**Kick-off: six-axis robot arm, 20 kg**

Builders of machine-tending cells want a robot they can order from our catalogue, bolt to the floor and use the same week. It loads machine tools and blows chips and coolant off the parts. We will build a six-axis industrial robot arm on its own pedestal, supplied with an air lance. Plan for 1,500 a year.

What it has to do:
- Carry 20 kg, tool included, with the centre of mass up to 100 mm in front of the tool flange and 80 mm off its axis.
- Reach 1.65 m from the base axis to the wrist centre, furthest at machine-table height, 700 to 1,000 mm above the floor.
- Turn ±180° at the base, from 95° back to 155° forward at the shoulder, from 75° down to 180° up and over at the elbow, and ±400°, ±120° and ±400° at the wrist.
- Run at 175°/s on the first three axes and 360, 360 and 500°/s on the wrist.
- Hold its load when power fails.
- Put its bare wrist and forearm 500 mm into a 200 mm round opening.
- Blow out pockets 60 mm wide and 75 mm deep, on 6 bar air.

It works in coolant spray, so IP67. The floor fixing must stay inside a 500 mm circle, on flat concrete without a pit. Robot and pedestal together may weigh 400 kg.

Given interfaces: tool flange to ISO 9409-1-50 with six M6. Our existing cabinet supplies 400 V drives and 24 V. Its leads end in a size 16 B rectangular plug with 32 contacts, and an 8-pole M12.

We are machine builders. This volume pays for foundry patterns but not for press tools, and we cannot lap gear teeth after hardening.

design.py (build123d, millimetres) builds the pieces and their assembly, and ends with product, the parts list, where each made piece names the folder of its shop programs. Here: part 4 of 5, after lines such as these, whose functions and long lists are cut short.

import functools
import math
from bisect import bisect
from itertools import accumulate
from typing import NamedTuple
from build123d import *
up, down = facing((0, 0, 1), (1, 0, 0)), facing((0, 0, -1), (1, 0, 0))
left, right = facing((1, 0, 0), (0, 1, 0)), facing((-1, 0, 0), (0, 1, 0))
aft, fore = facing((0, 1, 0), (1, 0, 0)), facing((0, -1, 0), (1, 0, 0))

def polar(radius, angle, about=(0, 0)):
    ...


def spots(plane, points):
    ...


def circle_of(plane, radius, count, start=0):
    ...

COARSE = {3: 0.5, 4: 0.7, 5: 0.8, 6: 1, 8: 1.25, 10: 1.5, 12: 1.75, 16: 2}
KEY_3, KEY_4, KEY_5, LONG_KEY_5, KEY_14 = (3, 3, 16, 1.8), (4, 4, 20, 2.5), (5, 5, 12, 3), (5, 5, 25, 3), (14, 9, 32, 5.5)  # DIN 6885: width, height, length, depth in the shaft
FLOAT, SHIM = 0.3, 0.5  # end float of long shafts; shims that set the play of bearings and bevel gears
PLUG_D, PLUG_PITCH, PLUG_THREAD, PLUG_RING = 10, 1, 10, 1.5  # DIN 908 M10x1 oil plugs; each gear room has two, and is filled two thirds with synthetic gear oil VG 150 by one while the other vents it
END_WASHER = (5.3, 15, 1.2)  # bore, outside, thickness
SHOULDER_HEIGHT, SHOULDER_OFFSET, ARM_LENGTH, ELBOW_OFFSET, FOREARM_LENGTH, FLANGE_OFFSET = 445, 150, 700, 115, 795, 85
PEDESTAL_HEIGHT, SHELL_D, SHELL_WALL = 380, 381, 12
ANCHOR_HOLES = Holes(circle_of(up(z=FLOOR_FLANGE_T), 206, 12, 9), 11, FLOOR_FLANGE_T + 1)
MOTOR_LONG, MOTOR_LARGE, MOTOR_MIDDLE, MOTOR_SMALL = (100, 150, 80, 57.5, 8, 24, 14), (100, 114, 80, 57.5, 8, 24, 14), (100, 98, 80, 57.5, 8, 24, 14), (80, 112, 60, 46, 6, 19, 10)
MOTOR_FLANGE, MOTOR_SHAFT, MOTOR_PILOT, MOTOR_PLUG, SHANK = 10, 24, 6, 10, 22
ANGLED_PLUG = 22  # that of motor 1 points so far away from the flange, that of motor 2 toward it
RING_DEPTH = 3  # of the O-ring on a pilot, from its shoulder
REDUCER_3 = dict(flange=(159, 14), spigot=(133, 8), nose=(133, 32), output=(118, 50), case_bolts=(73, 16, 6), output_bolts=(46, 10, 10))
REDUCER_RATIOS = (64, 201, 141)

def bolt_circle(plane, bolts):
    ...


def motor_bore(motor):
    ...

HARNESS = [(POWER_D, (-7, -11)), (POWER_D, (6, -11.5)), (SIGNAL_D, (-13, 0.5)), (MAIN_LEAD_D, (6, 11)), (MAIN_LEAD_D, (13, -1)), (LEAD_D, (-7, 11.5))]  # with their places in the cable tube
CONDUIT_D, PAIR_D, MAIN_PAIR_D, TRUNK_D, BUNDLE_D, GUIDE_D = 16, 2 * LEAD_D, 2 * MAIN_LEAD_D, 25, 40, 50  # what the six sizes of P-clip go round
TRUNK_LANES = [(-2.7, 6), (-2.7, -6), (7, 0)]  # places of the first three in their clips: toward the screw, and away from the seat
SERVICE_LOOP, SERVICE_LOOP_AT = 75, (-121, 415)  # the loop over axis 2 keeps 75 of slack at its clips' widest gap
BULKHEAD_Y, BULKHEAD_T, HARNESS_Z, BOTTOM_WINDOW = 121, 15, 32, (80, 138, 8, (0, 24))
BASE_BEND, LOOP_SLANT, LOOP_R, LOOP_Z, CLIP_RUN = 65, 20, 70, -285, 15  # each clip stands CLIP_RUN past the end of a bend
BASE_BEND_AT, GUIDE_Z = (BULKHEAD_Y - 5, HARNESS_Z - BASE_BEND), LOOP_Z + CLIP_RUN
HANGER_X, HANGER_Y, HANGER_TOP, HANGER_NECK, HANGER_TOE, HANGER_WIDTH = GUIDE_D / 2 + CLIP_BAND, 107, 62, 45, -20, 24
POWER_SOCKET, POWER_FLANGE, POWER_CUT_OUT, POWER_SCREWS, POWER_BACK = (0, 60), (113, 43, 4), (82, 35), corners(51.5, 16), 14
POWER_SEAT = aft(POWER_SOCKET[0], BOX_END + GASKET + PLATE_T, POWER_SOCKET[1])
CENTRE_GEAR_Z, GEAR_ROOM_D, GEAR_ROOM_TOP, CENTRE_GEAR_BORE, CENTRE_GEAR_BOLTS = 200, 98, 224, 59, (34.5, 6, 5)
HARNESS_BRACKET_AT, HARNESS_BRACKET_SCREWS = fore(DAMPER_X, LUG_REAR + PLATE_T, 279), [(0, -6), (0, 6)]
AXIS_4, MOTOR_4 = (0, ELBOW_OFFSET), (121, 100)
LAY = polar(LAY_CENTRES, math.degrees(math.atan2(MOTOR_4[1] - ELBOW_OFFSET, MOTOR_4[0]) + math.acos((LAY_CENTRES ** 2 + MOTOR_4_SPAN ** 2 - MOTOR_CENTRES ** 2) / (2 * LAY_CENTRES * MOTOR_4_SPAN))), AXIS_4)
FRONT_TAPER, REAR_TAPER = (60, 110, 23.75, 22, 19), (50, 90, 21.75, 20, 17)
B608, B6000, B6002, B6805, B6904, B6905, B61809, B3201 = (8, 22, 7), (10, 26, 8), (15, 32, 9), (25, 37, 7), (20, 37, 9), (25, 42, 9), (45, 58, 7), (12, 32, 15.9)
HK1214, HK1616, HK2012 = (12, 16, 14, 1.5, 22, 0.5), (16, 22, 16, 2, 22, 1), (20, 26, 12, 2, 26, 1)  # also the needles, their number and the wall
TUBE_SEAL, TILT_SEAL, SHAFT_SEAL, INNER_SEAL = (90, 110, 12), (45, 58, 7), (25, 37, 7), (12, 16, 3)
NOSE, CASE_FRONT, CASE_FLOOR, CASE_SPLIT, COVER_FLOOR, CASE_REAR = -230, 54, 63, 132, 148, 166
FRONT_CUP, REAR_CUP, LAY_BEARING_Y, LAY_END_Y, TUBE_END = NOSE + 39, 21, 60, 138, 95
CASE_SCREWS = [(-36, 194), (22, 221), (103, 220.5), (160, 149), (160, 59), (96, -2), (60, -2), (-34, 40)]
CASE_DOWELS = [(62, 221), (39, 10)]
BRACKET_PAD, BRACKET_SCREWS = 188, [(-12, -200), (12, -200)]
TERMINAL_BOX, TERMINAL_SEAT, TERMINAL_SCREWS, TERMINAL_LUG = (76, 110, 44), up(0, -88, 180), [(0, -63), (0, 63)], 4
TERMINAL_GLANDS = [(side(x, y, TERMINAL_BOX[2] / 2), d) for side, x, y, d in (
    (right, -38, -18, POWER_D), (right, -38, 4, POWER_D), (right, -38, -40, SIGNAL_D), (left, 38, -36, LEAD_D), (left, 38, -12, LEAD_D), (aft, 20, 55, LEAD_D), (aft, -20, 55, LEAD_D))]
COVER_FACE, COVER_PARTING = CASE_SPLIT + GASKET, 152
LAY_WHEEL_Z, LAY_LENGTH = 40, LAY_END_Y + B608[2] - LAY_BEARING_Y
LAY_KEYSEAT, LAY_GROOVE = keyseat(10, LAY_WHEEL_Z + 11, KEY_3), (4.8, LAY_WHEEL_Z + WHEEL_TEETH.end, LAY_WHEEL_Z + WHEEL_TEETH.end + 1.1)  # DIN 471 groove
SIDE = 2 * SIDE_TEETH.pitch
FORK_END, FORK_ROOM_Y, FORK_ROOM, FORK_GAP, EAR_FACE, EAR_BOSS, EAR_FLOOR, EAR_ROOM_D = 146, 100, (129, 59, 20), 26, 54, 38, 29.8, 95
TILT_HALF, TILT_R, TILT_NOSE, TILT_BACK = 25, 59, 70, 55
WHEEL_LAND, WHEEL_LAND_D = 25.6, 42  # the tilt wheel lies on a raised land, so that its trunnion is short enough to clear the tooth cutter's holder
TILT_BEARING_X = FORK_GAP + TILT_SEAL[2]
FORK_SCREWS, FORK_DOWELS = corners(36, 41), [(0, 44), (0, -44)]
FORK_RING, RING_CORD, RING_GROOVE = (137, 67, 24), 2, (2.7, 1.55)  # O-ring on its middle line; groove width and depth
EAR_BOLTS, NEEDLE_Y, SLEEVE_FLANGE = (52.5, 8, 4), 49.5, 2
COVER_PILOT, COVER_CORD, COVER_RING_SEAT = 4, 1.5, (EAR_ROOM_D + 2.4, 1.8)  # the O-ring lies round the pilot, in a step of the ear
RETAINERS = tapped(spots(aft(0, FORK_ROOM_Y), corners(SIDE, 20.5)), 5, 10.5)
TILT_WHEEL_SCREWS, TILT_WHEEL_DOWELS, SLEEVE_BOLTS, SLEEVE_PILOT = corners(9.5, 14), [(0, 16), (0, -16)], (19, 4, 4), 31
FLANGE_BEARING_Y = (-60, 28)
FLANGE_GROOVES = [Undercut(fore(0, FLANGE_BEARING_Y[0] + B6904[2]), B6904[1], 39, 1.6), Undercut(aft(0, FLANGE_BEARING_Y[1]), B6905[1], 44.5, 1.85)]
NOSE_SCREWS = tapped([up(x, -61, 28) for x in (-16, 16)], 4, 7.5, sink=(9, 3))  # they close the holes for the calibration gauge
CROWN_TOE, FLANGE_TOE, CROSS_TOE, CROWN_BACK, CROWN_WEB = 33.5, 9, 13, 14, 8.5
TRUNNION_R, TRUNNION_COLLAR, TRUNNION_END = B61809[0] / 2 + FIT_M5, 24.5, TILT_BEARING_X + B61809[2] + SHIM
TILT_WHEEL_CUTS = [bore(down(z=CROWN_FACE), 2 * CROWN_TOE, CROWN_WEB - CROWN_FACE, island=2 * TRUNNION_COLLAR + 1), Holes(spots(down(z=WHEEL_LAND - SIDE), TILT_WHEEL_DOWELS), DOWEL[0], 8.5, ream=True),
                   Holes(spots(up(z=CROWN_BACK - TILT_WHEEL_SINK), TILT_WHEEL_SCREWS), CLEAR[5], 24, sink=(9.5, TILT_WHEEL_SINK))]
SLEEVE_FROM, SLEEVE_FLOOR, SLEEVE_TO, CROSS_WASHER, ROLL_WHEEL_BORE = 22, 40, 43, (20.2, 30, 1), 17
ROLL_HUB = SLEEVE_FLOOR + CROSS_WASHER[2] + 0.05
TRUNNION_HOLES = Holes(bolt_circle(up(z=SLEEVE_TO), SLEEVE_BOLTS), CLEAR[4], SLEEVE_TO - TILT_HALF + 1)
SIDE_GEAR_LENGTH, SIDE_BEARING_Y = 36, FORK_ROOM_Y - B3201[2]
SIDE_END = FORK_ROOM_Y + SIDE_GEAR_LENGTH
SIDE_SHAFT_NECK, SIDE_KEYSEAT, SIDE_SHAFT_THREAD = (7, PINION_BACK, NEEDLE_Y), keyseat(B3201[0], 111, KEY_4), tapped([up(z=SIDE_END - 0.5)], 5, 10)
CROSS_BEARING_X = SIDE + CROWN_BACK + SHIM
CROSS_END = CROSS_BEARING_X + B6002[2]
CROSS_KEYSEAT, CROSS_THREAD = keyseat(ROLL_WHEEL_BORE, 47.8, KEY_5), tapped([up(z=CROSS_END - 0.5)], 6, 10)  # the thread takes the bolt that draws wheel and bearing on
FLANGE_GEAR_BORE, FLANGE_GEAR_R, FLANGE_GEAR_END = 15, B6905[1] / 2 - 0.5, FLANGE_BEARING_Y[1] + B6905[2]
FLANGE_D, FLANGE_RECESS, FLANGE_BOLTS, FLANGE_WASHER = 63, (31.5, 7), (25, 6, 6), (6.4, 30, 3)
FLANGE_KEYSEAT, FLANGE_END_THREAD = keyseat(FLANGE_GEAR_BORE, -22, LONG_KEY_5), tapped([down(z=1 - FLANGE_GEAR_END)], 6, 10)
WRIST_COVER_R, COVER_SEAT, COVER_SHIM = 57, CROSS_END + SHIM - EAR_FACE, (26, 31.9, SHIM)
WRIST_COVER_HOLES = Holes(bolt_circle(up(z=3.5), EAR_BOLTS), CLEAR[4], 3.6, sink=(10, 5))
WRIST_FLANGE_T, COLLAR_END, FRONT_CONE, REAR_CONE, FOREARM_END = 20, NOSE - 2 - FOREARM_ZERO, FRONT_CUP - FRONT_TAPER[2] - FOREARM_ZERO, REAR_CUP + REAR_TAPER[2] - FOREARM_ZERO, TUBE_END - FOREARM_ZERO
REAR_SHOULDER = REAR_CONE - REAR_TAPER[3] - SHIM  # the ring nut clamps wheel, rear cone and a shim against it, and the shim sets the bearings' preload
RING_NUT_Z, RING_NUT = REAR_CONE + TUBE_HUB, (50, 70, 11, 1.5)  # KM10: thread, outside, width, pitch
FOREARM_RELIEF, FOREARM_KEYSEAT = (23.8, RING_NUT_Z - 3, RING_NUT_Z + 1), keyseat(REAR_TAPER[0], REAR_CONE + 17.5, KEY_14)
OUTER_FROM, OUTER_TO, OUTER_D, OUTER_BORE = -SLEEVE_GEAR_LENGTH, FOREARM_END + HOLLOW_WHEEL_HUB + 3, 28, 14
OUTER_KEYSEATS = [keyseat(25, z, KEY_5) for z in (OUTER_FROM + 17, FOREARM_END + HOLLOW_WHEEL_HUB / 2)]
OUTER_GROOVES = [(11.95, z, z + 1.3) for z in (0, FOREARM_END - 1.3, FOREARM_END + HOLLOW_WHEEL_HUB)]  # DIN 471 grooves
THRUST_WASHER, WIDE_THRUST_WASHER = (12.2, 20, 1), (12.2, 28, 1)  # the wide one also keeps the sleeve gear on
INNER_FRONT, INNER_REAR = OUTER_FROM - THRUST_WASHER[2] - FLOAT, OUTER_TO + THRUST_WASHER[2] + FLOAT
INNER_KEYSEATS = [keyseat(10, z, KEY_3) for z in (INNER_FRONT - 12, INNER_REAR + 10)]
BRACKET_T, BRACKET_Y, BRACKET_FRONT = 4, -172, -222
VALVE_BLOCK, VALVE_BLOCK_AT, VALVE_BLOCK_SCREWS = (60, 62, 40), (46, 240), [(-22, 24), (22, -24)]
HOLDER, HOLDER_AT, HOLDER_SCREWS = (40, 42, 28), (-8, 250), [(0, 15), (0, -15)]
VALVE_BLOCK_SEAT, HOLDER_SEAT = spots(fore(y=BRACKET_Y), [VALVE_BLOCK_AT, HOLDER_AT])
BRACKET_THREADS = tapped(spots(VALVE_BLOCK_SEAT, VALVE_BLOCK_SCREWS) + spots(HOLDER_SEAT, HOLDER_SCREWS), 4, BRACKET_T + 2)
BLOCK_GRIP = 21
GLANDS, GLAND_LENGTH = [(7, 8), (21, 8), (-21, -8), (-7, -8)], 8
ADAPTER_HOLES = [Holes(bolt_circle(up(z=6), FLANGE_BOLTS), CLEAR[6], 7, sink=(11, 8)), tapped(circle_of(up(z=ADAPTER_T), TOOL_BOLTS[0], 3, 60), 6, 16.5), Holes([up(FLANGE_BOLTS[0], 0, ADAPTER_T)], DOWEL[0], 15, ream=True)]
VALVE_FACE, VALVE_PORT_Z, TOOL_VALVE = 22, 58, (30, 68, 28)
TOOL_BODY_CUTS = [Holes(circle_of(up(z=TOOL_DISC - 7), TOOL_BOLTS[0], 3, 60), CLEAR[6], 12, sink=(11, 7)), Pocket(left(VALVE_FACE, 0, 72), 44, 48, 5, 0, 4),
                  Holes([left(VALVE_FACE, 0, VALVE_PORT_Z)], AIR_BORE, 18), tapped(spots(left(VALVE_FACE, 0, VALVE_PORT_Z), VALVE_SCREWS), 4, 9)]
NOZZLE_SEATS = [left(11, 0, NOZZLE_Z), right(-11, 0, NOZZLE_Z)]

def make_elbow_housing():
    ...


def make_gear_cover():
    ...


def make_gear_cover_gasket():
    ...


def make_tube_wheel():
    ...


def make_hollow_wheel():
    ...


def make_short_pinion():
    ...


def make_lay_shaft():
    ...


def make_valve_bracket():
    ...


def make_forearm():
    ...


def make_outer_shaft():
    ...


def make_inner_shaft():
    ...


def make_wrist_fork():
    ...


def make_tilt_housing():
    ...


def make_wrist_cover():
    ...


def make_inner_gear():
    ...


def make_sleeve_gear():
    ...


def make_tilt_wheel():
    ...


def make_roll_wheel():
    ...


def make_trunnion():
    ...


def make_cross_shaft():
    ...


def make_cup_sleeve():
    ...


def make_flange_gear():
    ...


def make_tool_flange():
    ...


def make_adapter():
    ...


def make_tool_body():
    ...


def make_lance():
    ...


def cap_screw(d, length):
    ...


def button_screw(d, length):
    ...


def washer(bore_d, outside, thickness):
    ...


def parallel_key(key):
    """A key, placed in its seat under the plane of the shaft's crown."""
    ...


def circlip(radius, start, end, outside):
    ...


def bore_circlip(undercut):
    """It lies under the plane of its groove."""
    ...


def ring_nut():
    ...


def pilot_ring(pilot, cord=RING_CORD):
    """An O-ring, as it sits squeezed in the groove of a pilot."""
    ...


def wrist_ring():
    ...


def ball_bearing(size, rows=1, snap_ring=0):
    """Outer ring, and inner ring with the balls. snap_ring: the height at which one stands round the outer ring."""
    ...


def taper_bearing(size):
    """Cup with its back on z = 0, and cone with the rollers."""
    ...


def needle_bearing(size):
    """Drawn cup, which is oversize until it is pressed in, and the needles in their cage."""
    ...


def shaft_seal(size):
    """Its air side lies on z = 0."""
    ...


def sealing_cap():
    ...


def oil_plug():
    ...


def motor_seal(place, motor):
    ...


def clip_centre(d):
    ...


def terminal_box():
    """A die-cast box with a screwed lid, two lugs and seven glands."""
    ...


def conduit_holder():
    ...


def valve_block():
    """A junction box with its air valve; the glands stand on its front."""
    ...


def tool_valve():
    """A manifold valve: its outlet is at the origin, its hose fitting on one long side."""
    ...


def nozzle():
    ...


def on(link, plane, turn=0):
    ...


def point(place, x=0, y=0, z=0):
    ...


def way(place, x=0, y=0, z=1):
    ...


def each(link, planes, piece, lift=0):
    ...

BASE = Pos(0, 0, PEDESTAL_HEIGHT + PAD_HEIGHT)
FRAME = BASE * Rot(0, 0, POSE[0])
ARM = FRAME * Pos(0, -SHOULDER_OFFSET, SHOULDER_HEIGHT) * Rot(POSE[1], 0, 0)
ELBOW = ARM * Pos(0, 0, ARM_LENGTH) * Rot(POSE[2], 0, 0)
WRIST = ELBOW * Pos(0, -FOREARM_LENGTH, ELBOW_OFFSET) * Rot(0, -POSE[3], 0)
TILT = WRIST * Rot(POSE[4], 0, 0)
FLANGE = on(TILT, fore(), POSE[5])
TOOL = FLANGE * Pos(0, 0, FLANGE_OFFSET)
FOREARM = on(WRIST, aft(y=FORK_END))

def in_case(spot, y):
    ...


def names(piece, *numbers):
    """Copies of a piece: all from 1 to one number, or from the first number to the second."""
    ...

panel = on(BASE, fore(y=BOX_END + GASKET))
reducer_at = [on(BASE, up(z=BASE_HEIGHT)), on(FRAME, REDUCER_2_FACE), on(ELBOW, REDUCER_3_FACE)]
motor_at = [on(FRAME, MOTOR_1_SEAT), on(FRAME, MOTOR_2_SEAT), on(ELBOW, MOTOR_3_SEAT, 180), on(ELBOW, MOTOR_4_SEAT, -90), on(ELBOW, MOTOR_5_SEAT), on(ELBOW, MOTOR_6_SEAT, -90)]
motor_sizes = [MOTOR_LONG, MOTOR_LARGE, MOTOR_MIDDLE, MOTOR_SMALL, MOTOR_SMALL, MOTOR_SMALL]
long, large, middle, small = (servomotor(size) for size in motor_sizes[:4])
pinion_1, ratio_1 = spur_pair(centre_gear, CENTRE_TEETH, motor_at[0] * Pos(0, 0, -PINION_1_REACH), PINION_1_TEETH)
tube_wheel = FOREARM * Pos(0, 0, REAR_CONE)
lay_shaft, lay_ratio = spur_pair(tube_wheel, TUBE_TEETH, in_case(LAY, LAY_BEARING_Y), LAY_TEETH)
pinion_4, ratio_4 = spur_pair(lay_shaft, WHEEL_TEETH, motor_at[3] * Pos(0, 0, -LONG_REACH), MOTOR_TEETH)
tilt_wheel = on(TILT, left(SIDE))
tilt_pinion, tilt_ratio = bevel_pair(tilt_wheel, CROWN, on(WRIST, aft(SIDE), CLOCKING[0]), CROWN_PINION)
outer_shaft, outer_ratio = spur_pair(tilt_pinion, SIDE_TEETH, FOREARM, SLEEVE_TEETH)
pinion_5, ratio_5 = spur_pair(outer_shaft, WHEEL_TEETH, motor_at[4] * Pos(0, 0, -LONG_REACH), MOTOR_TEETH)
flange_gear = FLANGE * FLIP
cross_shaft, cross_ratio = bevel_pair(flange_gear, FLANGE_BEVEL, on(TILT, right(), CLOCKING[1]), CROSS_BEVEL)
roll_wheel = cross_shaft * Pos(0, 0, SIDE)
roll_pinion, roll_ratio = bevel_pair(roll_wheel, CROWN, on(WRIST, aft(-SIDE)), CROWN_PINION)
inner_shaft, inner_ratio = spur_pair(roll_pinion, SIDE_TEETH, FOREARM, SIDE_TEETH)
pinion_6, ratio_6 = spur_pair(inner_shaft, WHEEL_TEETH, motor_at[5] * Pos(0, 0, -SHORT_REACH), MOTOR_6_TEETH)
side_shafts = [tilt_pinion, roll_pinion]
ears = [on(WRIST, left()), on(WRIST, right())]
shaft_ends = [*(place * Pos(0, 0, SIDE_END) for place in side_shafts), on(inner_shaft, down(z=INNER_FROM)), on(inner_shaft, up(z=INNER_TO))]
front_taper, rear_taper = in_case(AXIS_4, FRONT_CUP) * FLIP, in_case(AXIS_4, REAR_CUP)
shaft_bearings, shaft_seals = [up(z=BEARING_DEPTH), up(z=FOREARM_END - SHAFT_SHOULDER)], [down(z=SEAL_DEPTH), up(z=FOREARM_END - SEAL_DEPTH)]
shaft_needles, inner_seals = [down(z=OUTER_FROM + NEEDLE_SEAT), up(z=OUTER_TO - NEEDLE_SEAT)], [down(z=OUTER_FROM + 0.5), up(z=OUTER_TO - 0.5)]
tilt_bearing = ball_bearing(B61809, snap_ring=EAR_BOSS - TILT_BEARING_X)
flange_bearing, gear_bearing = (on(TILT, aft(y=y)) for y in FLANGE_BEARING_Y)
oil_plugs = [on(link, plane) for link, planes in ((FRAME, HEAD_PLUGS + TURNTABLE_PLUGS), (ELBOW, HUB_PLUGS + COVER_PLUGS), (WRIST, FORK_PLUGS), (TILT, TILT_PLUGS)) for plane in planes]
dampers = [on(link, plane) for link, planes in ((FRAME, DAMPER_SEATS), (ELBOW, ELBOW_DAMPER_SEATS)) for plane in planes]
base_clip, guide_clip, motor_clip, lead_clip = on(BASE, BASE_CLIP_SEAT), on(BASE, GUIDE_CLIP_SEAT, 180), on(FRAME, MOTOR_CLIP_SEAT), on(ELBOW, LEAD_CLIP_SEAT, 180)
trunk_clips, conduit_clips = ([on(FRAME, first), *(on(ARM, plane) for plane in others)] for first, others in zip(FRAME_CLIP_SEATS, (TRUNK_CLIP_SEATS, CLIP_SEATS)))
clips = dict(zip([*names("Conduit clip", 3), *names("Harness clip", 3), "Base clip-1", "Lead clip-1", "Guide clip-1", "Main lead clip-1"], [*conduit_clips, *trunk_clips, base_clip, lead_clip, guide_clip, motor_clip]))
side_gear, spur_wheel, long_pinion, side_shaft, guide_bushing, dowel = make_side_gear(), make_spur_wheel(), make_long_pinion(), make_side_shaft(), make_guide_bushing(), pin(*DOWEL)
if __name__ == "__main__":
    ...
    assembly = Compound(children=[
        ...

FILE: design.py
        *each(reducer_at[2], bolt_circle(up(), REDUCER_3["case_bolts"]), cap_screw(6, 25), REDUCER_3["flange"][1]),  # Elbow reducer screw
        ELBOW * make_elbow_housing(),  # Elbow housing-1
        motor_at[2] * middle[0],  # Elbow motor stator-1
        motor_at[2] * middle[1],  # Elbow motor rotor-1
        motor_at[2] * middle[2],  # Elbow motor brake-1
        motor_at[2] * middle[3],  # Elbow motor resolver-1
        motor_at[2] * middle[4],  # Elbow motor cap-1
        on(ELBOW, fore(y=COVER_FACE)) * make_gear_cover_gasket(),  # Gear cover gasket-1
        ELBOW * make_gear_cover(),  # Gear cover-1
        *[in_case(spot, CASE_REAR - 7) * cap_screw(6, 35) for spot in CASE_SCREWS],  # Gear cover screw
        *[in_case(spot, CASE_SPLIT - 8) * dowel for spot in CASE_DOWELS],  # Dowel
        *[place * small[0] for place in motor_at[3:]],  # Wrist motor stator
        *[place * small[1] for place in motor_at[3:]],  # Wrist motor rotor
        *[place * small[2] for place in motor_at[3:]],  # Wrist motor brake
        *[place * small[3] for place in motor_at[3:]],  # Wrist motor resolver
        *[place * small[4] for place in motor_at[3:]],  # Wrist motor cap
        *[motor_seal(place, MOTOR_SMALL) for place in motor_at[3:]],  # Wrist motor seal
        *[copy for place in motor_at[3:] for copy in each(place, circle_of(up(), MOTOR_SMALL[3], 4, 45), cap_screw(6, 20), MOTOR_FLANGE)],  # Wrist motor screw
        *[place * Pos(0, 0, -RING_DEPTH) * pilot_ring(motor_bore(MOTOR_SMALL)) for place in motor_at[3:]],  # Wrist motor O-ring
        *[place * long_pinion for place in (pinion_4, pinion_5)],  # Long pinion
        pinion_6 * make_short_pinion(),  # Short pinion-1
        lay_shaft * make_lay_shaft(),  # Lay shaft-1
        lay_shaft * Pos(0, 0, LAY_WHEEL_Z) * spur_wheel,  # Spur wheel-1
        lay_shaft * Pos(0, 0, LAY_GROOVE[1]) * circlip(*LAY_GROOVE, 13.6),  # Circlip-1
        lay_shaft * ball_bearing(B6000)[0],  # Lay bearing outer ring-1
        lay_shaft * ball_bearing(B6000)[1],  # Lay bearing inner ring-1
        in_case(LAY, LAY_END_Y) * ball_bearing(B608)[0],  # Cover bearing outer ring-1
        in_case(LAY, LAY_END_Y) * ball_bearing(B608)[1],  # Cover bearing inner ring-1

        FOREARM * make_forearm(),  # Forearm-1
        in_case(AXIS_4, NOSE + 1) * shaft_seal(TUBE_SEAL),  # Forearm seal-1
        front_taper * taper_bearing(FRONT_TAPER)[0],  # Front bearing outer ring-1
        front_taper * taper_bearing(FRONT_TAPER)[1],  # Front bearing inner ring-1
        rear_taper * taper_bearing(REAR_TAPER)[0],  # Rear bearing outer ring-1
        rear_taper * taper_bearing(REAR_TAPER)[1],  # Rear bearing inner ring-1
        FOREARM * Pos(0, 0, REAR_SHOULDER) * washer(REAR_TAPER[0] + 0.1, 62, SHIM),  # Tube shim-1
        tube_wheel * make_tube_wheel(),  # Tube wheel-1
        on(FOREARM, FOREARM_KEYSEAT.at) * parallel_key(KEY_14),  # Tube key-1
        FOREARM * Pos(0, 0, RING_NUT_Z) * ring_nut(),  # Ring nut-1
        outer_shaft * make_outer_shaft(),  # Outer shaft-1
        *each(FOREARM, shaft_bearings, ball_bearing(B6805)[0]),  # Shaft bearing outer ring
        *each(FOREARM, shaft_bearings, ball_bearing(B6805)[1]),  # Shaft bearing inner ring
        outer_shaft * Pos(0, 0, OUTER_FROM) * make_sleeve_gear(),  # Sleeve gear-1
        outer_shaft * Pos(0, 0, FOREARM_END) * make_hollow_wheel(),  # Hollow wheel-1
        *[outer_shaft * Pos(0, 0, place[1]) * circlip(*OUTER_GROOVES[0], 30) for place in OUTER_GROOVES],  # Wheel circlip
        *each(FOREARM, shaft_seals, shaft_seal(SHAFT_SEAL), -SHAFT_SEAL[2]),  # Shaft seal
        *each(outer_shaft, [slot.at for slot in OUTER_KEYSEATS], parallel_key(KEY_5)),  # Outer shaft key
        inner_shaft * make_inner_shaft(),  # Inner shaft-1
        *each(FOREARM, shaft_needles, needle_bearing(HK1214)[0]),  # Shaft needle bearing outer ring
        *each(FOREARM, shaft_needles, needle_bearing(HK1214)[1]),  # Shaft needle bearing inner ring
        *each(FOREARM, inner_seals, shaft_seal(INNER_SEAL), -INNER_SEAL[2]),  # Inner seal
        on(FOREARM, up(z=INNER_FRONT)) * washer(*WIDE_THRUST_WASHER),  # Wide thrust washer-1
        on(FOREARM, down(z=INNER_REAR)) * washer(*THRUST_WASHER),  # Thrust washer-1
        inner_shaft * Pos(0, 0, INNER_REAR) * spur_wheel,  # Spur wheel-2

        WRIST * make_wrist_fork(),  # Wrist fork-1
        FOREARM * Pos(0, 0, -RING_GROOVE[1] / 2) * wrist_ring(),  # Wrist O-ring-1
        *each(FOREARM, spots(up(), FORK_DOWELS), dowel, -8.5),  # Dowel
        *each(FOREARM, spots(up(), FORK_SCREWS), cap_screw(8, 35), WRIST_FLANGE_T),  # Wrist screw
        *[place * side_shaft for place in side_shafts],  # Side shaft
        *[place * Pos(0, 0, NEEDLE_Y) * needle_bearing(HK1616)[0] for place in side_shafts],  # Side needle bearing outer ring
        *[place * Pos(0, 0, NEEDLE_Y) * needle_bearing(HK1616)[1] for place in side_shafts],  # Side needle bearing inner ring
        *each(WRIST, [aft(SIDE), aft(-SIDE)], make_cup_sleeve()),  # Cup sleeve
        *[place * Pos(0, 0, SIDE_BEARING_Y - SHIM) * washer(B3201[0] + 0.1, 18, SHIM) for place in side_shafts],  # Pinion shim
        *[place * Pos(0, 0, SIDE_BEARING_Y) * ball_bearing(B3201, 2)[0] for place in side_shafts],  # Side bearing outer ring
        *[place * Pos(0, 0, SIDE_BEARING_Y) * ball_bearing(B3201, 2)[1] for place in side_shafts],  # Side bearing inner ring
        on(tilt_pinion, down(z=SIDE_END)) * side_gear,  # Side gear-1
        on(roll_pinion, up(z=FORK_ROOM_Y)) * side_gear,  # Side gear-2
        on(inner_shaft, down(z=INNER_FRONT)) * make_inner_gear(),  # Inner gear-1
        *[on(place, SIDE_KEYSEAT.at) * parallel_key(KEY_4) for place in side_shafts],  # Side key
        *each(inner_shaft, [slot.at for slot in INNER_KEYSEATS], parallel_key(KEY_3)),  # Gear key
        on(lay_shaft, LAY_KEYSEAT.at) * parallel_key(KEY_3),  # Gear key-3
        *[place * washer(*END_WASHER) for place in shaft_ends],  # End washer
        *[place * Pos(0, 0, END_WASHER[2]) * button_screw(5, 10) for place in shaft_ends],  # End screw
        *each(WRIST, RETAINERS.at, washer(*END_WASHER)),  # End washer
        *each(WRIST, RETAINERS.at, button_screw(5, 10), END_WASHER[2]),  # End screw
        *[place * Pos(0, 0, FORK_GAP) * shaft_seal(TILT_SEAL) for place in ears],  # Tilt seal
        *[place * Pos(0, 0, TILT_BEARING_X) * tilt_bearing[0] for place in ears],  # Tilt bearing outer ring
        *[place * Pos(0, 0, TILT_BEARING_X) * tilt_bearing[1] for place in ears],  # Tilt bearing inner ring
        *each(WRIST, [left(), right()], pilot_ring(COVER_RING_SEAT[0], COVER_CORD), EAR_FACE - COVER_RING_SEAT[1] / 2),  # Cover O-ring
        *each(WRIST, [left(), right()], make_wrist_cover(), EAR_FACE),  # Wrist cover
        *[copy for place in ears for copy in each(place, WRIST_COVER_HOLES.at, button_screw(4, 10), EAR_FACE)],  # Wrist cover screw
        *[place * washer(10.2, 13.5, PLUG_RING) for place in oil_plugs],  # Plug ring
        *[place * Pos(0, 0, PLUG_RING) * oil_plug() for place in oil_plugs],  # Oil plug

        TILT * make_tilt_housing(),  # Tilt housing-1
        *each(TILT, NOSE_SCREWS.at, button_screw(4, 6)),  # Nose screw
        tilt_wheel * make_tilt_wheel(),  # Tilt wheel-1
        *each(TILT, spots(left(WHEEL_LAND), TILT_WHEEL_DOWELS), dowel, -8),  # Dowel
        *each(tilt_wheel, TILT_WHEEL_CUTS[-1].at, cap_screw(5, 30)),  # Tilt wheel screw
        on(TILT, right()) * make_trunnion(),  # Trunnion-1
        *each(on(TILT, right()), TRUNNION_HOLES.at, cap_screw(4, 25)),  # Trunnion screw
        *each(TILT, [left(), right()], washer(B61809[0] + 0.1, 2 * TRUNNION_COLLAR, SHIM), TRUNNION_END - SHIM),  # Tilt shim
        cross_shaft * make_cross_shaft(),  # Cross shaft-1
        on(TILT, right(-SLEEVE_FROM - 0.5)) * needle_bearing(HK2012)[0],  # Cross needle bearing outer ring-1
        on(TILT, right(-SLEEVE_FROM - 0.5)) * needle_bearing(HK2012)[1],  # Cross needle bearing inner ring-1
        cross_shaft * Pos(0, 0, ROLL_HUB - CROSS_WASHER[2]) * washer(*CROSS_WASHER),  # Cross washer-1
        on(cross_shaft, CROSS_KEYSEAT.at) * parallel_key(KEY_5),  # Cross key-1
        roll_wheel * make_roll_wheel(),  # Roll wheel-1
        cross_shaft * Pos(0, 0, CROSS_BEARING_X - SHIM) * washer(ROLL_WHEEL_BORE + 0.1, 24, SHIM),  # Wheel shim-1
        ears[1] * Pos(0, 0, CROSS_BEARING_X) * ball_bearing(B6002)[0],  # Cross bearing outer ring-1
        ears[1] * Pos(0, 0, CROSS_BEARING_X) * ball_bearing(B6002)[1],  # Cross bearing inner ring-1
        ears[1] * Pos(0, 0, CROSS_END) * washer(*COVER_SHIM),  # Cover shim-1
        FLANGE * make_tool_flange(),  # Tool flange-1
        on(FLANGE, FLANGE_KEYSEAT.at) * parallel_key(LONG_KEY_5),  # Flange key-1
        flange_gear * Pos(0, 0, FLANGE_TOE - SHIM) * washer(FLANGE_GEAR_BORE + 0.1, 21, SHIM),  # Gear shim-1
        flange_gear * make_flange_gear(),  # Flange gear-1
        flange_gear * Pos(0, 0, FLANGE_BEARING_Y[1] - SHIM) * washer(B6905[0] + 0.1, 30, SHIM),  # Flange shim-1
        on(TILT, FLANGE_GROOVES[0].at) * bore_circlip(FLANGE_GROOVES[0]),  # Flange circlip-1
        flange_bearing * ball_bearing(B6904)[0],  # Flange bearing outer ring-1
        flange_bearing * ball_bearing(B6904)[1],  # Flange bearing inner ring-1
        on(TILT, FLANGE_GROOVES[1].at) * bore_circlip(FLANGE_GROOVES[1]),  # Gear circlip-1
        gear_bearing * ball_bearing(B6905)[0],  # Gear bearing outer ring-1
        gear_bearing * ball_bearing(B6905)[1],  # Gear bearing inner ring-1
        on(TILT, aft(y=1 - TILT_NOSE)) * shaft_seal(SHAFT_SEAL),  # Shaft seal-3
        flange_gear * Pos(0, 0, FLANGE_GEAR_END) * washer(*FLANGE_WASHER),  # Flange washer-1
        flange_gear * Pos(0, 0, FLANGE_GEAR_END + FLANGE_WASHER[2]) * cap_screw(6, 12),  # Short screw-1
        on(TILT, fore(y=TILT_BACK - 1)) * sealing_cap(),  # Sealing cap-1

        ELBOW * make_valve_bracket(),  # Valve bracket-1
        *each(ELBOW, spots(up(z=BRACKET_PAD), BRACKET_SCREWS), cap_screw(6, 12), BRACKET_T),  # Short screw
        on(ELBOW, TERMINAL_SEAT) * terminal_box(),  # Terminal box-1
        *each(ELBOW, spots(TERMINAL_SEAT, TERMINAL_SCREWS), cap_screw(6, 12), TERMINAL_LUG),  # Short screw

        on(ELBOW, VALVE_BLOCK_SEAT) * valve_block(),  # Valve block-1
        on(ELBOW, HOLDER_SEAT) * conduit_holder(),  # Conduit holder-1
        *each(ELBOW, BRACKET_THREADS.at, cap_screw(4, 25), BLOCK_GRIP),  # Block screw
        TOOL * Pos(FLANGE_BOLTS[0], 0, -8) * dowel,  # Dowel-7
        TOOL * make_adapter(),  # Adapter-1
        *each(TOOL, ADAPTER_HOLES[0].at, cap_screw(6, 16)),  # Adapter screw
        TOOL * make_tool_body(),  # Tool body-1
        *each(TOOL, TOOL_BODY_CUTS[0].at, cap_screw(6, 25)),  # Tool screw
        TOOL * make_lance(),  # Lance-1
        *each(TOOL, NOZZLE_SEATS, nozzle()),  # Nozzle
        on(TOOL, left(VALVE_FACE, 0, VALVE_PORT_Z)) * tool_valve(),  # Tool valve-1
        *each(TOOL, TOOL_BODY_CUTS[-1].at, cap_screw(4, 25), BLOCK_GRIP - 4),  # Block screw
    ])

    ORANGE, WHITE, DARK = "#d2542a paint", "#e9e5dc paint", "#3a3632 paint"
    IRON, GEAR_STEEL, MILD, RUBBER = "ductile iron", "case-hardening steel 16MnCr5", "mild steel S235", "rubber NBR"
    MOTOR_PARTS = ("stator", "rotor", "brake", "resolver", "cap")
    MOTORS = [("Base", 1), ("Main", 1), ("Elbow", 1), ("Wrist", 1), ("Wrist", 2), ("Wrist", 3)]
    MOTOR_RINGS = names("Main motor O-ring", 3) + names("Wrist motor O-ring", 3)
    MOTOR_LIPS = names("Main motor seal", 3) + names("Wrist motor seal", 3)
    MOTOR_SCREWS = [names(f"{kind} motor screw", 4 * k + 1, 4 * k + 4) for kind in ("Main", "Wrist") for k in range(3)]
    PINIONS = ["Base pinion-1", "Shoulder reducer input-1", "Elbow reducer input-1", "Long pinion-1", "Long pinion-2", "Short pinion-1"]
    MOTOR_TORQUES = [(8, 21), (8, 21), (5, 13.5), (1.7, 5.7), (1.7, 5.7), (1.7, 5.7)]  # rated and peak, N m
    RATED_LIMITS, PEAK_LIMITS = (800, 1600, 412, 70, 50, 20), (1500, 2500, 1000, 110, 90, 30)  # what gears and keys bear at the joints, N m; the drives limit their current to it
    EFFICIENCY = 0.85
    ratios = [REDUCER_RATIOS[0] * ratio_1, *REDUCER_RATIOS[1:], lay_ratio * ratio_4, tilt_ratio * outer_ratio * ratio_5, cross_ratio * roll_ratio * inner_ratio * ratio_6]

    def made(material, finish, *pieces):
        return {piece: {"folder": piece.lower().replace(" ", "_"), "material": material, "finish": finish} for piece in pieces}

    def unit(name, material, finish, grams, *threads):
        return {"bought": name, "material": material, "finish": finish, "grams": grams, **({"threads": list(threads)} if threads else {})}

    def standard(name, finish="blackened steel"):
        return {"bought": name, "finish": finish}

    def thread(male, d, pitch, start, end, x=0, y=0):
        return {"male": male, "d": d, "pitch": pitch, "from": [x, y, start], "to": [x, y, end]}

    def thread_circle(bolts, z, depth):
        return [thread(False, bolts[2], COARSE[bolts[2]], z, z - depth, plane.origin.X, plane.origin.Y) for plane in bolt_circle(up(), bolts)]

    def motor_pieces(kind, name, *grams):
        looks = (("steel", ORANGE), ("steel", "bright steel"), ("steel", "zinc steel"), ("steel", "copper"), ("aluminium", ORANGE))
        return {f"{kind} motor {part}": unit(name + ", IP67, tempered shaft with H6 socket", *look, mass) for part, look, mass in zip(MOTOR_PARTS, looks, grams)}

    def reducer_pieces(kind, name, finish, grams, output_threads=(), input_threads=()):
        return {f"{kind} reducer case": unit(name, "steel", finish, grams[0]), f"{kind} reducer output": unit(name, "steel", "blackened steel", grams[1], *output_threads),
                f"{kind} reducer input": unit(name, "steel", "bright steel", grams[2], *input_threads)}

    def bearing_pieces(piece, name, *grams):
        return {f"{piece} bearing {ring} ring": unit(name, "bearing steel 100Cr6", "ground steel", grams[k]) for k, ring in enumerate(("outer", "inner"))}

    def motor(axis, *parts):
        kind, number = MOTORS[axis - 1]
        return [f"{kind} motor {part}-{number}" for part in parts or MOTOR_PARTS]

    def motor_fixed(*axes):
        return [copy for axis in axes for copy in (*motor(axis, "stator", "brake", "resolver", "cap"), MOTOR_RINGS[axis - 1], MOTOR_LIPS[axis - 1], *MOTOR_SCREWS[axis - 1])]

    def bearing(piece, number=1):
        return [f"{piece} bearing {ring} ring-{number}" for ring in ("outer", "inner")]

    def clipped(*copies):
        return [copy for clip in copies for copy in (clip, f"Clip screw-{list(clips).index(clip) + 1}")]

    # Each bearing with the piece that holds its outer ring and the one in its bore
    BEARINGS = [(bearing("Front"), "Elbow housing-1", "Forearm-1"), (bearing("Rear"), "Elbow housing-1", "Forearm-1"), (bearing("Lay"), "Elbow housing-1", "Lay shaft-1"), (bearing("Cover"), "Gear cover-1", "Lay shaft-1"),
                (bearing("Tilt", 1), "Wrist fork-1", "Tilt wheel-1"), (bearing("Tilt", 2), "Wrist fork-1", "Trunnion-1"),
                *[entry for k in (1, 2) for entry in (
                    (bearing("Shaft", k), "Forearm-1", "Outer shaft-1"), (bearing("Shaft needle", k), "Outer shaft-1", "Inner shaft-1"), (bearing("Side", k), "Wrist fork-1", f"Side shaft-{k}"),
                    (bearing("Side needle", k), "Wrist fork-1", f"Side shaft-{k}"))],
                (bearing("Cross needle"), "Trunnion-1", "Cross shaft-1"), (bearing("Cross"), "Wrist cover-2", "Cross shaft-1"),
                (bearing("Flange"), "Tilt housing-1", "Tool flange-1"), (bearing("Gear"), "Tilt housing-1", "Flange gear-1")]
    bodies = {
        "base": ["Base-1"], "stop dog": ["Stop dog-1"],
        "frame": ["Frame-1", "Base reducer output-1", *names("Frame bolt", 12), "Cable tube-1", "Frame O-ring-1", "Shoulder reducer O-ring-1", "Stop pin-1", "Pin screw-1", "Blanking screw-1", *names("Damper", 2), *names("Damper screw", 4),
                  *motor_fixed(1, 2), "Shoulder reducer case-1", *names("Shoulder reducer screw", 16),
                  *names("Oil plug", 4), *names("Plug ring", 4), *names("Cable tube O-ring", 2), "Tube flange-1", "Tube flange O-ring-1", *names("Tube flange screw", 4), "Harness bracket-1", *names("Bracket screw", 2),
                  *clipped("Conduit clip-1", "Harness clip-1", "Main lead clip-1")],
        "centre gear": ["Centre gear-1", "Base reducer input-1", *names("Centre gear screw", 6)],
        "lower arm": ["Lower arm-1", "Shoulder reducer output-1", "Elbow reducer output-1", *names("Arm screw", 26), "Shoulder cover-1", "Elbow cover-1", *names("Cover screw", 9, 20),
                      *clipped(*names("Conduit clip", 2, 3), *names("Harness clip", 2, 3))],
        "elbow": ["Elbow housing-1", "Elbow reducer case-1", "Elbow reducer O-ring-1", *names("Elbow reducer screw", 16), *motor_fixed(3, 4, 5, 6), "Gear cover gasket-1", "Gear cover-1", *names("Gear cover screw", 8), *names("Dowel", 2), "Forearm seal-1",
                  *names("Oil plug", 5, 8), *names("Plug ring", 5, 8), "Valve bracket-1", *names("Short screw", 2, 5), "Valve block-1", "Conduit holder-1", *names("Block screw", 4),
                  "Terminal box-1", *names("Damper", 3, 4), *names("Damper screw", 5, 8), *clipped("Lead clip-1")],
        "lay shaft": ["Lay shaft-1", "Spur wheel-1", "Circlip-1", "Gear key-3"],
        "forearm": ["Forearm-1", "Tube shim-1", "Tube wheel-1", "Tube key-1", "Ring nut-1", "Wrist fork-1", "Wrist O-ring-1", *names("Dowel", 3, 4), *names("Wrist screw", 4), *names("End washer", 5, 8), *names("End screw", 5, 8),
                    *names("Shaft seal", 2), *names("Cup sleeve", 2), *names("Tilt seal", 2), *names("Cover O-ring", 2), "Cover shim-1", *names("Wrist cover", 2), *names("Wrist cover screw", 16), *names("Oil plug", 9, 10), *names("Plug ring", 9, 10)],
        "outer shaft": ["Outer shaft-1", "Sleeve gear-1", *names("Wheel circlip", 3), *names("Outer shaft key", 2), *names("Inner seal", 2)],
        "hollow wheel": ["Hollow wheel-1"], "inner wheel": ["Spur wheel-2"], "roll wheel": ["Roll wheel-1"],
        "inner shaft": ["Inner shaft-1", "Inner gear-1", "Thrust washer-1", "Wide thrust washer-1", *names("Gear key", 2), *names("End washer", 3, 4), *names("End screw", 3, 4)],
        **{name: [f"{piece}-{k}" for piece in ("Side shaft", "Pinion shim", "Side gear", "Side key", "End washer", "End screw")] for k, name in ((1, "tilt pinion"), (2, "roll pinion"))},
        "tilt housing": ["Tilt housing-1", "Tilt wheel-1", *names("Dowel", 5, 6), *names("Tilt wheel screw", 4), "Trunnion-1", *names("Trunnion screw", 4), *names("Tilt shim", 2), "Flange circlip-1", "Gear circlip-1",
                         "Shaft seal-3", "Sealing cap-1", *names("Nose screw", 2), *names("Oil plug", 11, 12), *names("Plug ring", 11, 12)],
        "cross shaft": ["Cross shaft-1", "Cross key-1", "Cross washer-1", "Wheel shim-1"],
        "flange": ["Tool flange-1", "Flange key-1", "Gear shim-1", "Flange gear-1", "Flange shim-1", "Flange washer-1", "Short screw-1", "Dowel-7", "Adapter-1", *names("Adapter screw", 6), "Tool body-1", *names("Tool screw", 3), "Lance-1", *names("Nozzle", 2),
                   "Tool valve-1", *names("Block screw", 5, 6)],
        **{f"rotor {axis}": [*motor(axis, "rotor"), PINIONS[axis - 1]] for axis in range(1, 7)}}
    for rings, *seats in BEARINGS:
        for ring, seat in zip(rings, seats):
            next(copies for copies in bodies.values() if seat in copies).append(ring)

    def hinge(name, carrier, mover, place, **more):
        return {"name": name, "type": "hinge", "on": carrier, "moves": mover, "at": place.position, "axis": way(place), **more}

    LINKS = ["base", "frame", "lower arm", "elbow", "forearm", "tilt housing", "flange"]
    axis_at = [FRAME, on(ARM, left()), on(ELBOW, left()), on(WRIST, fore(y=FOREARM_LENGTH)), on(TILT, left()), FLANGE]

    def put(copies, place=None, travel=40):
        """One step of the assembly: the copies come along the z axis of that place, from behind if travel is negative."""
        step = {"put": [copies] if isinstance(copies, str) else copies}
        return step if place is None else {**step, "from": way(place) * math.copysign(1, travel), "travel": abs(travel)}

    def stack(place, travel, *layers):
        return [put(copies, place, travel) for copies in layers]

    def group(name, steps, place, travel):
        return [{"group": name, "steps": steps}, put("@" + name, place, travel)]

    def fit_motor(axis):
        place, pinion = motor_at[axis - 1], PINIONS[axis - 1]
        steps = [put(motor(axis)), put(MOTOR_RINGS[axis - 1], place, -30), put(MOTOR_LIPS[axis - 1], place, -30), put(pinion, place, -30)]
        return [*group(f"motor {axis}", steps, place, 90), put(MOTOR_SCREWS[axis - 1], place, 130)]

    def fit_reducer(k, kind, screws):
        steps = [put([f"{kind} reducer {part}-1" for part in ("case", "output", "input") if f"{kind} reducer {part}-1" not in PINIONS]), put(f"{kind} reducer O-ring-1", reducer_at[k], -50)]
        return [*group(f"reducer {k + 1}", steps, reducer_at[k], 80), put(names(f"{kind} reducer screw", screws), reducer_at[k], 80)]

    def fit_key(key, shaft):
        return put(key, on(shaft, left()), 10)

    def fit_clips(*copies):
        return [step for clip in copies for step in stack(clips[clip], 20, *clipped(clip))]

    def fit_dampers(*numbers):
        return [step for k in numbers for step in stack(dampers[k - 1], 25, f"Damper-{k}", names("Damper screw", 2 * k - 1, 2 * k))]

    def fit_plugs(*numbers):
        return [step for k in numbers for step in stack(oil_plugs[k - 1], 20, f"Plug ring-{k}", f"Oil plug-{k}")]

    def fit_end(k):
        return stack(shaft_ends[k - 1], 20, f"End washer-{k}", f"End screw-{k}")

    rearward, leftward = in_case(AXIS_4, 0), axis_at[1]
    foot_steps = [
        put("Base-1"), *fit_reducer(0, "Base", 24), *stack(BASE, 40, names("Guide bushing", 3, 4), "Stop dog-1"),
        *group("stop bracket", [put("Stop bracket-1"), put(names("Stop buffer", 2), BASE, -20)], BASE, 45), *stack(BASE, 40, names("Stop screw", 2), "Frame O-ring-1", "Centre gear-1", names("Centre gear screw", 6)),
        *group("frame", [put("Frame-1"), put("Stop pin-1", BASE, -100), put("Pin screw-1", leftward, -40)], BASE, 160), put(names("Frame bolt", 12), BASE, -190),
        *group("cable tube", [put("Cable tube-1"), put("Cable tube O-ring-1", BASE), *stack(BASE, -30, "Cable tube O-ring-2", "Tube flange-1"), put("Tube flange O-ring-1", BASE, 200)], BASE, -250),
        put(names("Tube flange screw", 4), BASE, -80), put("Grommet-1", panel, -130), *stack(BASE, -80, "Loop hanger-1", names("Hanger screw, thread lock", 2)),
        *group("guide", [put("Guide clip-1"), put("Guide ring-1", BASE, 25)], guide_clip, 20), put(clipped("Guide clip-1")[1], guide_clip, 20), *fit_clips("Base clip-1", "Main lead clip-1", "Conduit clip-1"),
        *stack(on(FRAME, HARNESS_BRACKET_AT), -55, "Harness bracket-1", names("Bracket screw", 2)), *fit_clips("Harness clip-1"),
        put("Bottom gasket-1", BASE, -40),
        *group("bottom", [put("Bottom cover-1"), put(names("Standoff", 4), BASE), put(names("Standoff screw", 4), BASE, -20)], BASE, -PEDESTAL_HEIGHT), put(names("Cover screw", 8), BASE, -20)]
    # All of the electrics go in, and come out, with the robot bolted down.
    box_steps = [
        *stack(BASE, 110, "Measuring board-1", names("Board screw", 4)), put("Connector gasket-1", panel, -40),
        *group("connectors", [put("Connector plate-1"), put(["Power socket-1", "Signal socket-1", "Earth screw-1"], panel, -40), put(names("Socket screw", 4), panel, -40),
                              *stack(panel, 30, "Signal nut-1", "Earth terminal-1", "Earth nut-1")], panel, -80),
        put(names("Plate screw", 5, 8), panel, -40), put("Lid gasket-1", BASE),
        *group("lid", [put("Lid-1"), put(["Customer socket-1", *names("Brake button", 6)], BASE), *stack(BASE, -20, ["Socket nut-1", *names("Button nut", 6)], [*names("Standoff", 5, 8), "Battery-1"]),
                       put(names("Standoff screw", 5, 10), BASE), *stack(BASE, -20, "Brake board-1", names("Board screw", 5, 8))], BASE, 70), put(names("Plate screw", 4), BASE, 20)]
    wrist_steps = [
        put("Wrist fork-1"), *[put(f"Tilt seal-{k}", ears[k - 1], 50) for k in (1, 2)],
        *[step for k in (1, 2) for step in (
            group(f"side shaft {k}", [put(f"Side shaft-{k}"), *stack(FOREARM, 90, bearing("Side needle", k), f"Cup sleeve-{k}", f"Pinion shim-{k}", bearing("Side", k)),
                                      fit_key(f"Side key-{k}", side_shafts[k - 1])], FOREARM, 120))],
        *stack(FOREARM, 60, names("End washer", 5, 8), names("End screw", 5, 8), names("Side gear", 2)), *fit_end(1), *fit_end(2),
        *group("tilt housing", [put("Tilt housing-1"), put(names("Nose screw", 2), TILT, 20), *fit_plugs(11, 12), *stack(FLANGE, 40, "Flange circlip-1", bearing("Flange"), "Shaft seal-3"),
                                put("Tool flange-1", FLANGE, 115), put("Gear shim-1", FLANGE, -60), {"put": ["Flange key-1"], "path": [way(FLANGE, 6, 0, 0), way(FLANGE, 0, 0, -60)]},
                                *stack(FLANGE, -60, "Flange gear-1", "Gear circlip-1", "Flange shim-1", bearing("Gear"), "Flange washer-1", "Short screw-1", "Sealing cap-1")], FOREARM, -140),
        *group("tilt wheel", [put("Tilt wheel-1"), *stack(ears[1], 30, names("Dowel", 5, 6), "Tilt shim-1", bearing("Tilt", 1))], ears[0], 50), put(names("Tilt wheel screw", 4), ears[0]),
        *group("trunnion", [put("Trunnion-1"), *stack(ears[0], 50, "Tilt shim-2", bearing("Tilt", 2), bearing("Cross needle"), "Cross shaft-1"), put("Cross washer-1", ears[1]),
                            {"put": ["Cross key-1"], "path": [way(cross_shaft, 4, 0, 0), way(cross_shaft, 0, 0, 30)]}], ears[1], 60),
        *stack(ears[1], 40, names("Trunnion screw", 4), "Roll wheel-1", "Wheel shim-1", bearing("Cross")),
        *[step for k, inside in ((1, []), (2, ["Cover shim-1"])) for step in (
            *group(f"wrist cover {k}", [put(f"Wrist cover-{k}"), *stack(ears[k - 1], -30, f"Cover O-ring-{k}", *inside)], ears[k - 1], 30), put(names("Wrist cover screw", 8 * k - 7, 8 * k), ears[k - 1], 30))]]
    upper_steps = [
        put("Elbow housing-1"), *fit_dampers(3, 4), *fit_reducer(2, "Elbow", 16), *fit_motor(3),
        *stack(rearward, -60, bearing("Front"), "Forearm seal-1"), put("Forearm-1", rearward, -340), *stack(rearward, 125, "Tube shim-1", bearing("Rear")),
        {"put": ["Tube key-1"], "path": [way(FOREARM, 10, 0, 0), way(FOREARM, 0, 0, 100)]},
        *group("lay shaft", [put("Lay shaft-1"), put(bearing("Lay"), rearward, -30), fit_key("Gear key-3", lay_shaft)], rearward, 90), *stack(rearward, 100, "Tube wheel-1", "Ring nut-1"),
        *group("outer shaft", [put("Outer shaft-1"), *stack(rearward, 40, bearing("Shaft needle", 2), "Inner seal-2"), *stack(rearward, -50, bearing("Shaft needle", 1), "Inner seal-1", bearing("Shaft", 1))], rearward, -780),
        *stack(rearward, -50, "Shaft seal-1", "Wheel circlip-1"), fit_key("Outer shaft key-1", outer_shaft), put("Sleeve gear-1", rearward, -40), *stack(rearward, 70, bearing("Shaft", 2), "Shaft seal-2", "Wheel circlip-2"),
        {"put": ["Outer shaft key-2"], "path": [way(outer_shaft, 10, 0, 0), way(FOREARM, 0, 0, 50)]}, *stack(rearward, 60, "Hollow wheel-1", "Wheel circlip-3", "Spur wheel-1", "Circlip-1"),
        *group("inner shaft", [put("Inner shaft-1"), put("Thrust washer-1", rearward), fit_key("Gear key-2", inner_shaft), put("Spur wheel-2", rearward), *fit_end(4)], rearward, 860),
        put("Wide thrust washer-1", rearward, -50), fit_key("Gear key-1", inner_shaft), put("Inner gear-1", rearward, -50), *fit_end(3),
        *stack(rearward, 30, bearing("Cover"), names("Dowel", 2), "Gear cover gasket-1"), put("Gear cover-1", rearward, 40), put(names("Gear cover screw", 8), rearward, 50),
        *fit_motor(4), *fit_motor(5), *fit_motor(6),
        put(names("Dowel", 3, 4), rearward, -30), *group("wrist", [*wrist_steps, put("Wrist O-ring-1", rearward)], rearward, -90), *stack(rearward, 45, *names("Wrist screw", 4))]
    order = [
        put("Floor flange-1"), *stack(BASE, 40, "Pedestal shell-1", "Top plate-1", names("Pad", 8), names("Guide bushing", 2)), put(names("Anchor stud", 12), BASE, 420),
        *[{"put": [nut], "path": [[0, 0, 25], hole.origin.normalized() * 40]} for nut, hole in zip(names("Anchor nut", 12), ANCHOR_HOLES.at)],
        *group("foot", foot_steps, BASE, PEDESTAL_HEIGHT), *stack(BASE, 100, *names("Base washer", 8), *names("Base bolt", 8)), *box_steps,
        put("Blanking screw-1", BASE, 25), *fit_motor(1), *fit_dampers(1, 2), *fit_reducer(1, "Shoulder", 16), *fit_motor(2),
        *stack(leftward, -70, "Lower arm-1", names("Arm screw", 16)), *group("upper arm", upper_steps, leftward, 60),
        *stack(leftward, -70, names("Arm screw", 17, 26), ["Shoulder cover-1", "Elbow cover-1"], names("Cover screw", 9, 20)),
        *stack(ELBOW, 60, "Terminal box-1", names("Short screw", 4, 5)), *fit_clips(*names("Harness clip", 2, 3), *names("Conduit clip", 2, 3), "Lead clip-1"), *fit_plugs(*range(1, 11)),
        *stack(ELBOW, 20, "Valve bracket-1", names("Short screw", 2, 3)), *stack(rearward, -60, "Valve block-1", "Conduit holder-1", names("Block screw", 4)),
        *stack(TOOL, 40, "Dowel-7", "Adapter-1", names("Adapter screw", 6), "Tool body-1", names("Tool screw", 3), "Lance-1"),
        *[put(f"Nozzle-{k + 1}", on(TOOL, plane)) for k, plane in enumerate(NOZZLE_SEATS)], *stack(on(TOOL, left()), 40, "Tool valve-1", names("Block screw", 5, 6))]

    def cable(d, finish, *runs):
        """Each run is a body, a place on it, and points (x, y, z, direction) there."""
        return {"d": d, "finish": finish, "through": [[link, point(place, *p[:3]), way(place, *p[3]).normalized()] for link, place, *points in runs for p in points]}

    def motor_plug(axis):
        side, length = motor_sizes[axis - 1][:2]
        x, z = side / 2 - 1 + MOTOR_PLUG, length - 11
        mouth = {1: (x, 0, z + ANGLED_PLUG, Z_), 2: (x, 0, z - ANGLED_PLUG, Z)}.get(axis, (x, 0, z, X_))
        return "frame" if axis < 3 else "elbow", motor_at[axis - 1], mouth

    def torsion_cable(k, start, *runs):
        """One of the six over axis 1: from its start in the box through grommet and base clip, round the loop, loose up the axis, and on by its runs."""
        d, (x, y) = HARNESS[k]
        aside = HANGER_X - clip_centre(BUNDLE_D)[1]
        bend = [(x + share * aside, *polar(BASE_BEND + y, a, BASE_BEND_AT), (drift, *polar(1, a + 90))) for a, share, drift in ((90, 0, 0), (127, 0.25, 0.06), (163, 0.75, 0.06), (180 + LOOP_SLANT, 1, 0))]
        loop = [(x, *polar(LOOP_R - y, a, (LOOP_R, LOOP_Z)), (0, *polar(1, a - 90))) for a in (LOOP_SLANT, -30, -80, -130, -180)]
        return {**cable(d, BLACK, ("base", BASE, *start, (x, BULKHEAD_Y + BULKHEAD_T, HARNESS_Z + y, Y_), *bend), in_clip("base", base_clip, BUNDLE_D, 1, -y, -x),
                        ("base", BASE, *loop), ("frame", FRAME, (x, y, GEAR_ROOM_TOP, Z)), *runs),
                "bought": f"torsion-rated robot cable {d} mm, +-360 degrees a metre, wrapped screens, PUR sheath"}

    def in_clip(link, place, d, sense, across=0, above=0):
        offset, height = clip_centre(d)
        return link, place, *[(offset + across, sense * y, height + above, (0, sense, 0)) for y in (-6, 6)]

    def box_gland(k, sense=1):
        return "elbow", on(on(ELBOW, TERMINAL_SEAT), TERMINAL_GLANDS[k][0]), (0, 0, GLAND_LENGTH, (0, 0, sense))

    def trunk(k, start, *sweep):
        """One of the three cables for motors 3 to 6, in its lane of the clips; sweep is its way from the cable tube to the first of them."""
        off, lift = TRUNK_LANES[k]
        loop = [(-115 - lift, *polar(SERVICE_LOOP + 1.6 * off, a, SERVICE_LOOP_AT), (0, *polar(1, a - 90))) for a in (220, 140)]
        return torsion_cable(k, [start], ("frame", FRAME, *sweep), in_clip("frame", trunk_clips[0], TRUNK_D, -1, -off, lift),
                             ("frame", FRAME, *loop), in_clip("lower arm", trunk_clips[1], TRUNK_D, -1, -off, lift),
                             ("lower arm", ARM, (-104 - lift, 9 - 1.4 * off, 300, Z), (-118 - 1.3 * lift, 15 - 1.4 * off, 440, (-0.3, 0, 1))), in_clip("lower arm", trunk_clips[2], TRUNK_D, 1, off, lift),
                             ("elbow", ELBOW, (-170 - lift, 4 - 1.6 * off, 44, (0, -0.2, 1)), (-154 - lift, -64 - 2.5 * off - lift, 164, (0.4, -0.8, 1))), box_gland(k, -1))

    def gland(k, sense=1):
        return "elbow", on(ELBOW, VALVE_BLOCK_SEAT), (*GLANDS[k], VALVE_BLOCK[2] + GLAND_LENGTH, (0, 0, sense))

    def coil(path, radius, turns):
        """Points of a hose that is wound round a path, four to a turn."""
        points = []
        for k in range(4 * turns + 1):
            along = path % (k / 4 / turns)
            across = along.cross(Vector(0.9, -0.45, 0)).normalized().rotate(Axis((0, 0, 0), along), 90 * k)
            points.append((*(path @ (k / 4 / turns) + across * radius), tuple(along.cross(across) * (2 * math.pi * radius) + along * (path.length / turns))))
        return points

    X, Y, Z, X_, Y_, Z_ = (1, 0, 0), (0, 1, 0), (0, 0, 1), (-1, 0, 0), (0, -1, 0), (0, 0, -1)
    SOCKET_BACK = POWER_SEAT.origin.Y - POWER_BACK
    conduit = [in_clip("frame", conduit_clips[0], CONDUIT_D, 1), ("frame", FRAME, (-113, -122, 292, (-0.7, -0.35, 1)), (-150, -130, 370, (-0.2, -0.1, 1)), (-154, -130, 449, Z), (-152, -100, 550, (-0.05, 0.6, 1))),
               *[in_clip("lower arm", place, CONDUIT_D, -1) for place in conduit_clips[1:]], ("lower arm", ARM, (-186, -109, 698, (0, -1, 0.5))),
               ("elbow", ELBOW, (-182, -169, 220, (0.2, -0.3, 1)), (-125, -186, 272, X), (-28, BRACKET_Y - 14, HOLDER_AT[1], X), (12.5, BRACKET_Y - 14, HOLDER_AT[1], X))]
    hose = Spline((68, -330, 180), (82, -420, 100), (86, -500, 10), (72, -600, -42), (46, -690, -28))
    BLACK, BLUE, RED = "black rubber", "#35508c plastic", "#b5243f plastic"
    product = {
        "name": "Six-axis industrial robot arm, 20 kg, on a pedestal",
        "yearly": 1500,
        "pieces": {
            **made(MILD, WHITE, "Floor flange", "Pedestal shell", "Top plate", "Pad"),
            **made(IRON, ORANGE, "Base", "Frame", "Lower arm", "Elbow housing", "Forearm", "Wrist fork", "Tilt housing"),
            **made("aluminium A356", ORANGE, "Gear cover"),
            **made(MILD, ORANGE, "Lid", "Shoulder cover", "Elbow cover", "Harness bracket", "Loop hanger"),
            **made(MILD, DARK, "Valve bracket", "Bottom cover"),
            **made(MILD, "zinc steel", "Connector plate"),
            **made("acetal (POM)", "black plastic", "Cable tube", "Tube flange", "Guide ring"),
            **made("foam", "black rubber", "Bottom gasket", "Lid gasket", "Connector gasket"),  # closed-cell NBR, ASTM D1056 2B3
            **made(RUBBER, "black rubber", "Gear cover gasket"),
            **made("FR4", "green plastic", "Measuring board", "Brake board"),
            **made(GEAR_STEEL, "bright steel", "Centre gear", "Base pinion", "Long pinion", "Short pinion", "Lay shaft", "Spur wheel", "Hollow wheel", "Tube wheel", "Sleeve gear", "Side gear", "Inner gear", "Side shaft",
                   "Tilt wheel", "Roll wheel", "Cross shaft", "Flange gear"),
            **made("steel C45", "bright steel", "Guide bushing", "Trunnion", "Outer shaft", "Cup sleeve"),
            **made("hardened shaft steel", "ground steel", "Inner shaft"),
            **made("alloy steel 42CrMo4", "blackened steel", "Tool flange", "Stop dog"),
            **made("steel C45", ORANGE, "Stop bracket"),
            **made("alloy steel 42CrMo4", ORANGE, "Stop pin"),
            **made("aluminium 6061-T6", ORANGE, "Wrist cover"),
            **made("aluminium 6061-T6", "aluminium", "Adapter"),
            **made("aluminium 6061-T6", DARK, "Tool body", "Lance"),
            **motor_pieces("Base", "AC servomotor 100 mm, long, 400 V, 8 N m, 5000 rpm at most, with 24 V spring brake of 16 N m, resolver and thermistor", 4900, 2600, 780, 170, 250),
            **motor_pieces("Main", "AC servomotor 100 mm, 400 V, 8 N m, 6000 rpm at most, with 24 V spring brake of 16 N m, resolver and thermistor", 3500, 1800, 780, 170, 250),
            **motor_pieces("Elbow", "AC servomotor 100 mm, 400 V, 5 N m, 5000 rpm at most, with 24 V spring brake of 8 N m, resolver and thermistor", 2900, 1400, 780, 170, 250),
            **motor_pieces("Wrist", "AC servomotor 80 mm, 400 V, 1.7 N m, 5000 rpm at most, with 24 V spring brake of 1.5 N m, resolver and thermistor", 2300, 750, 520, 170, 160),
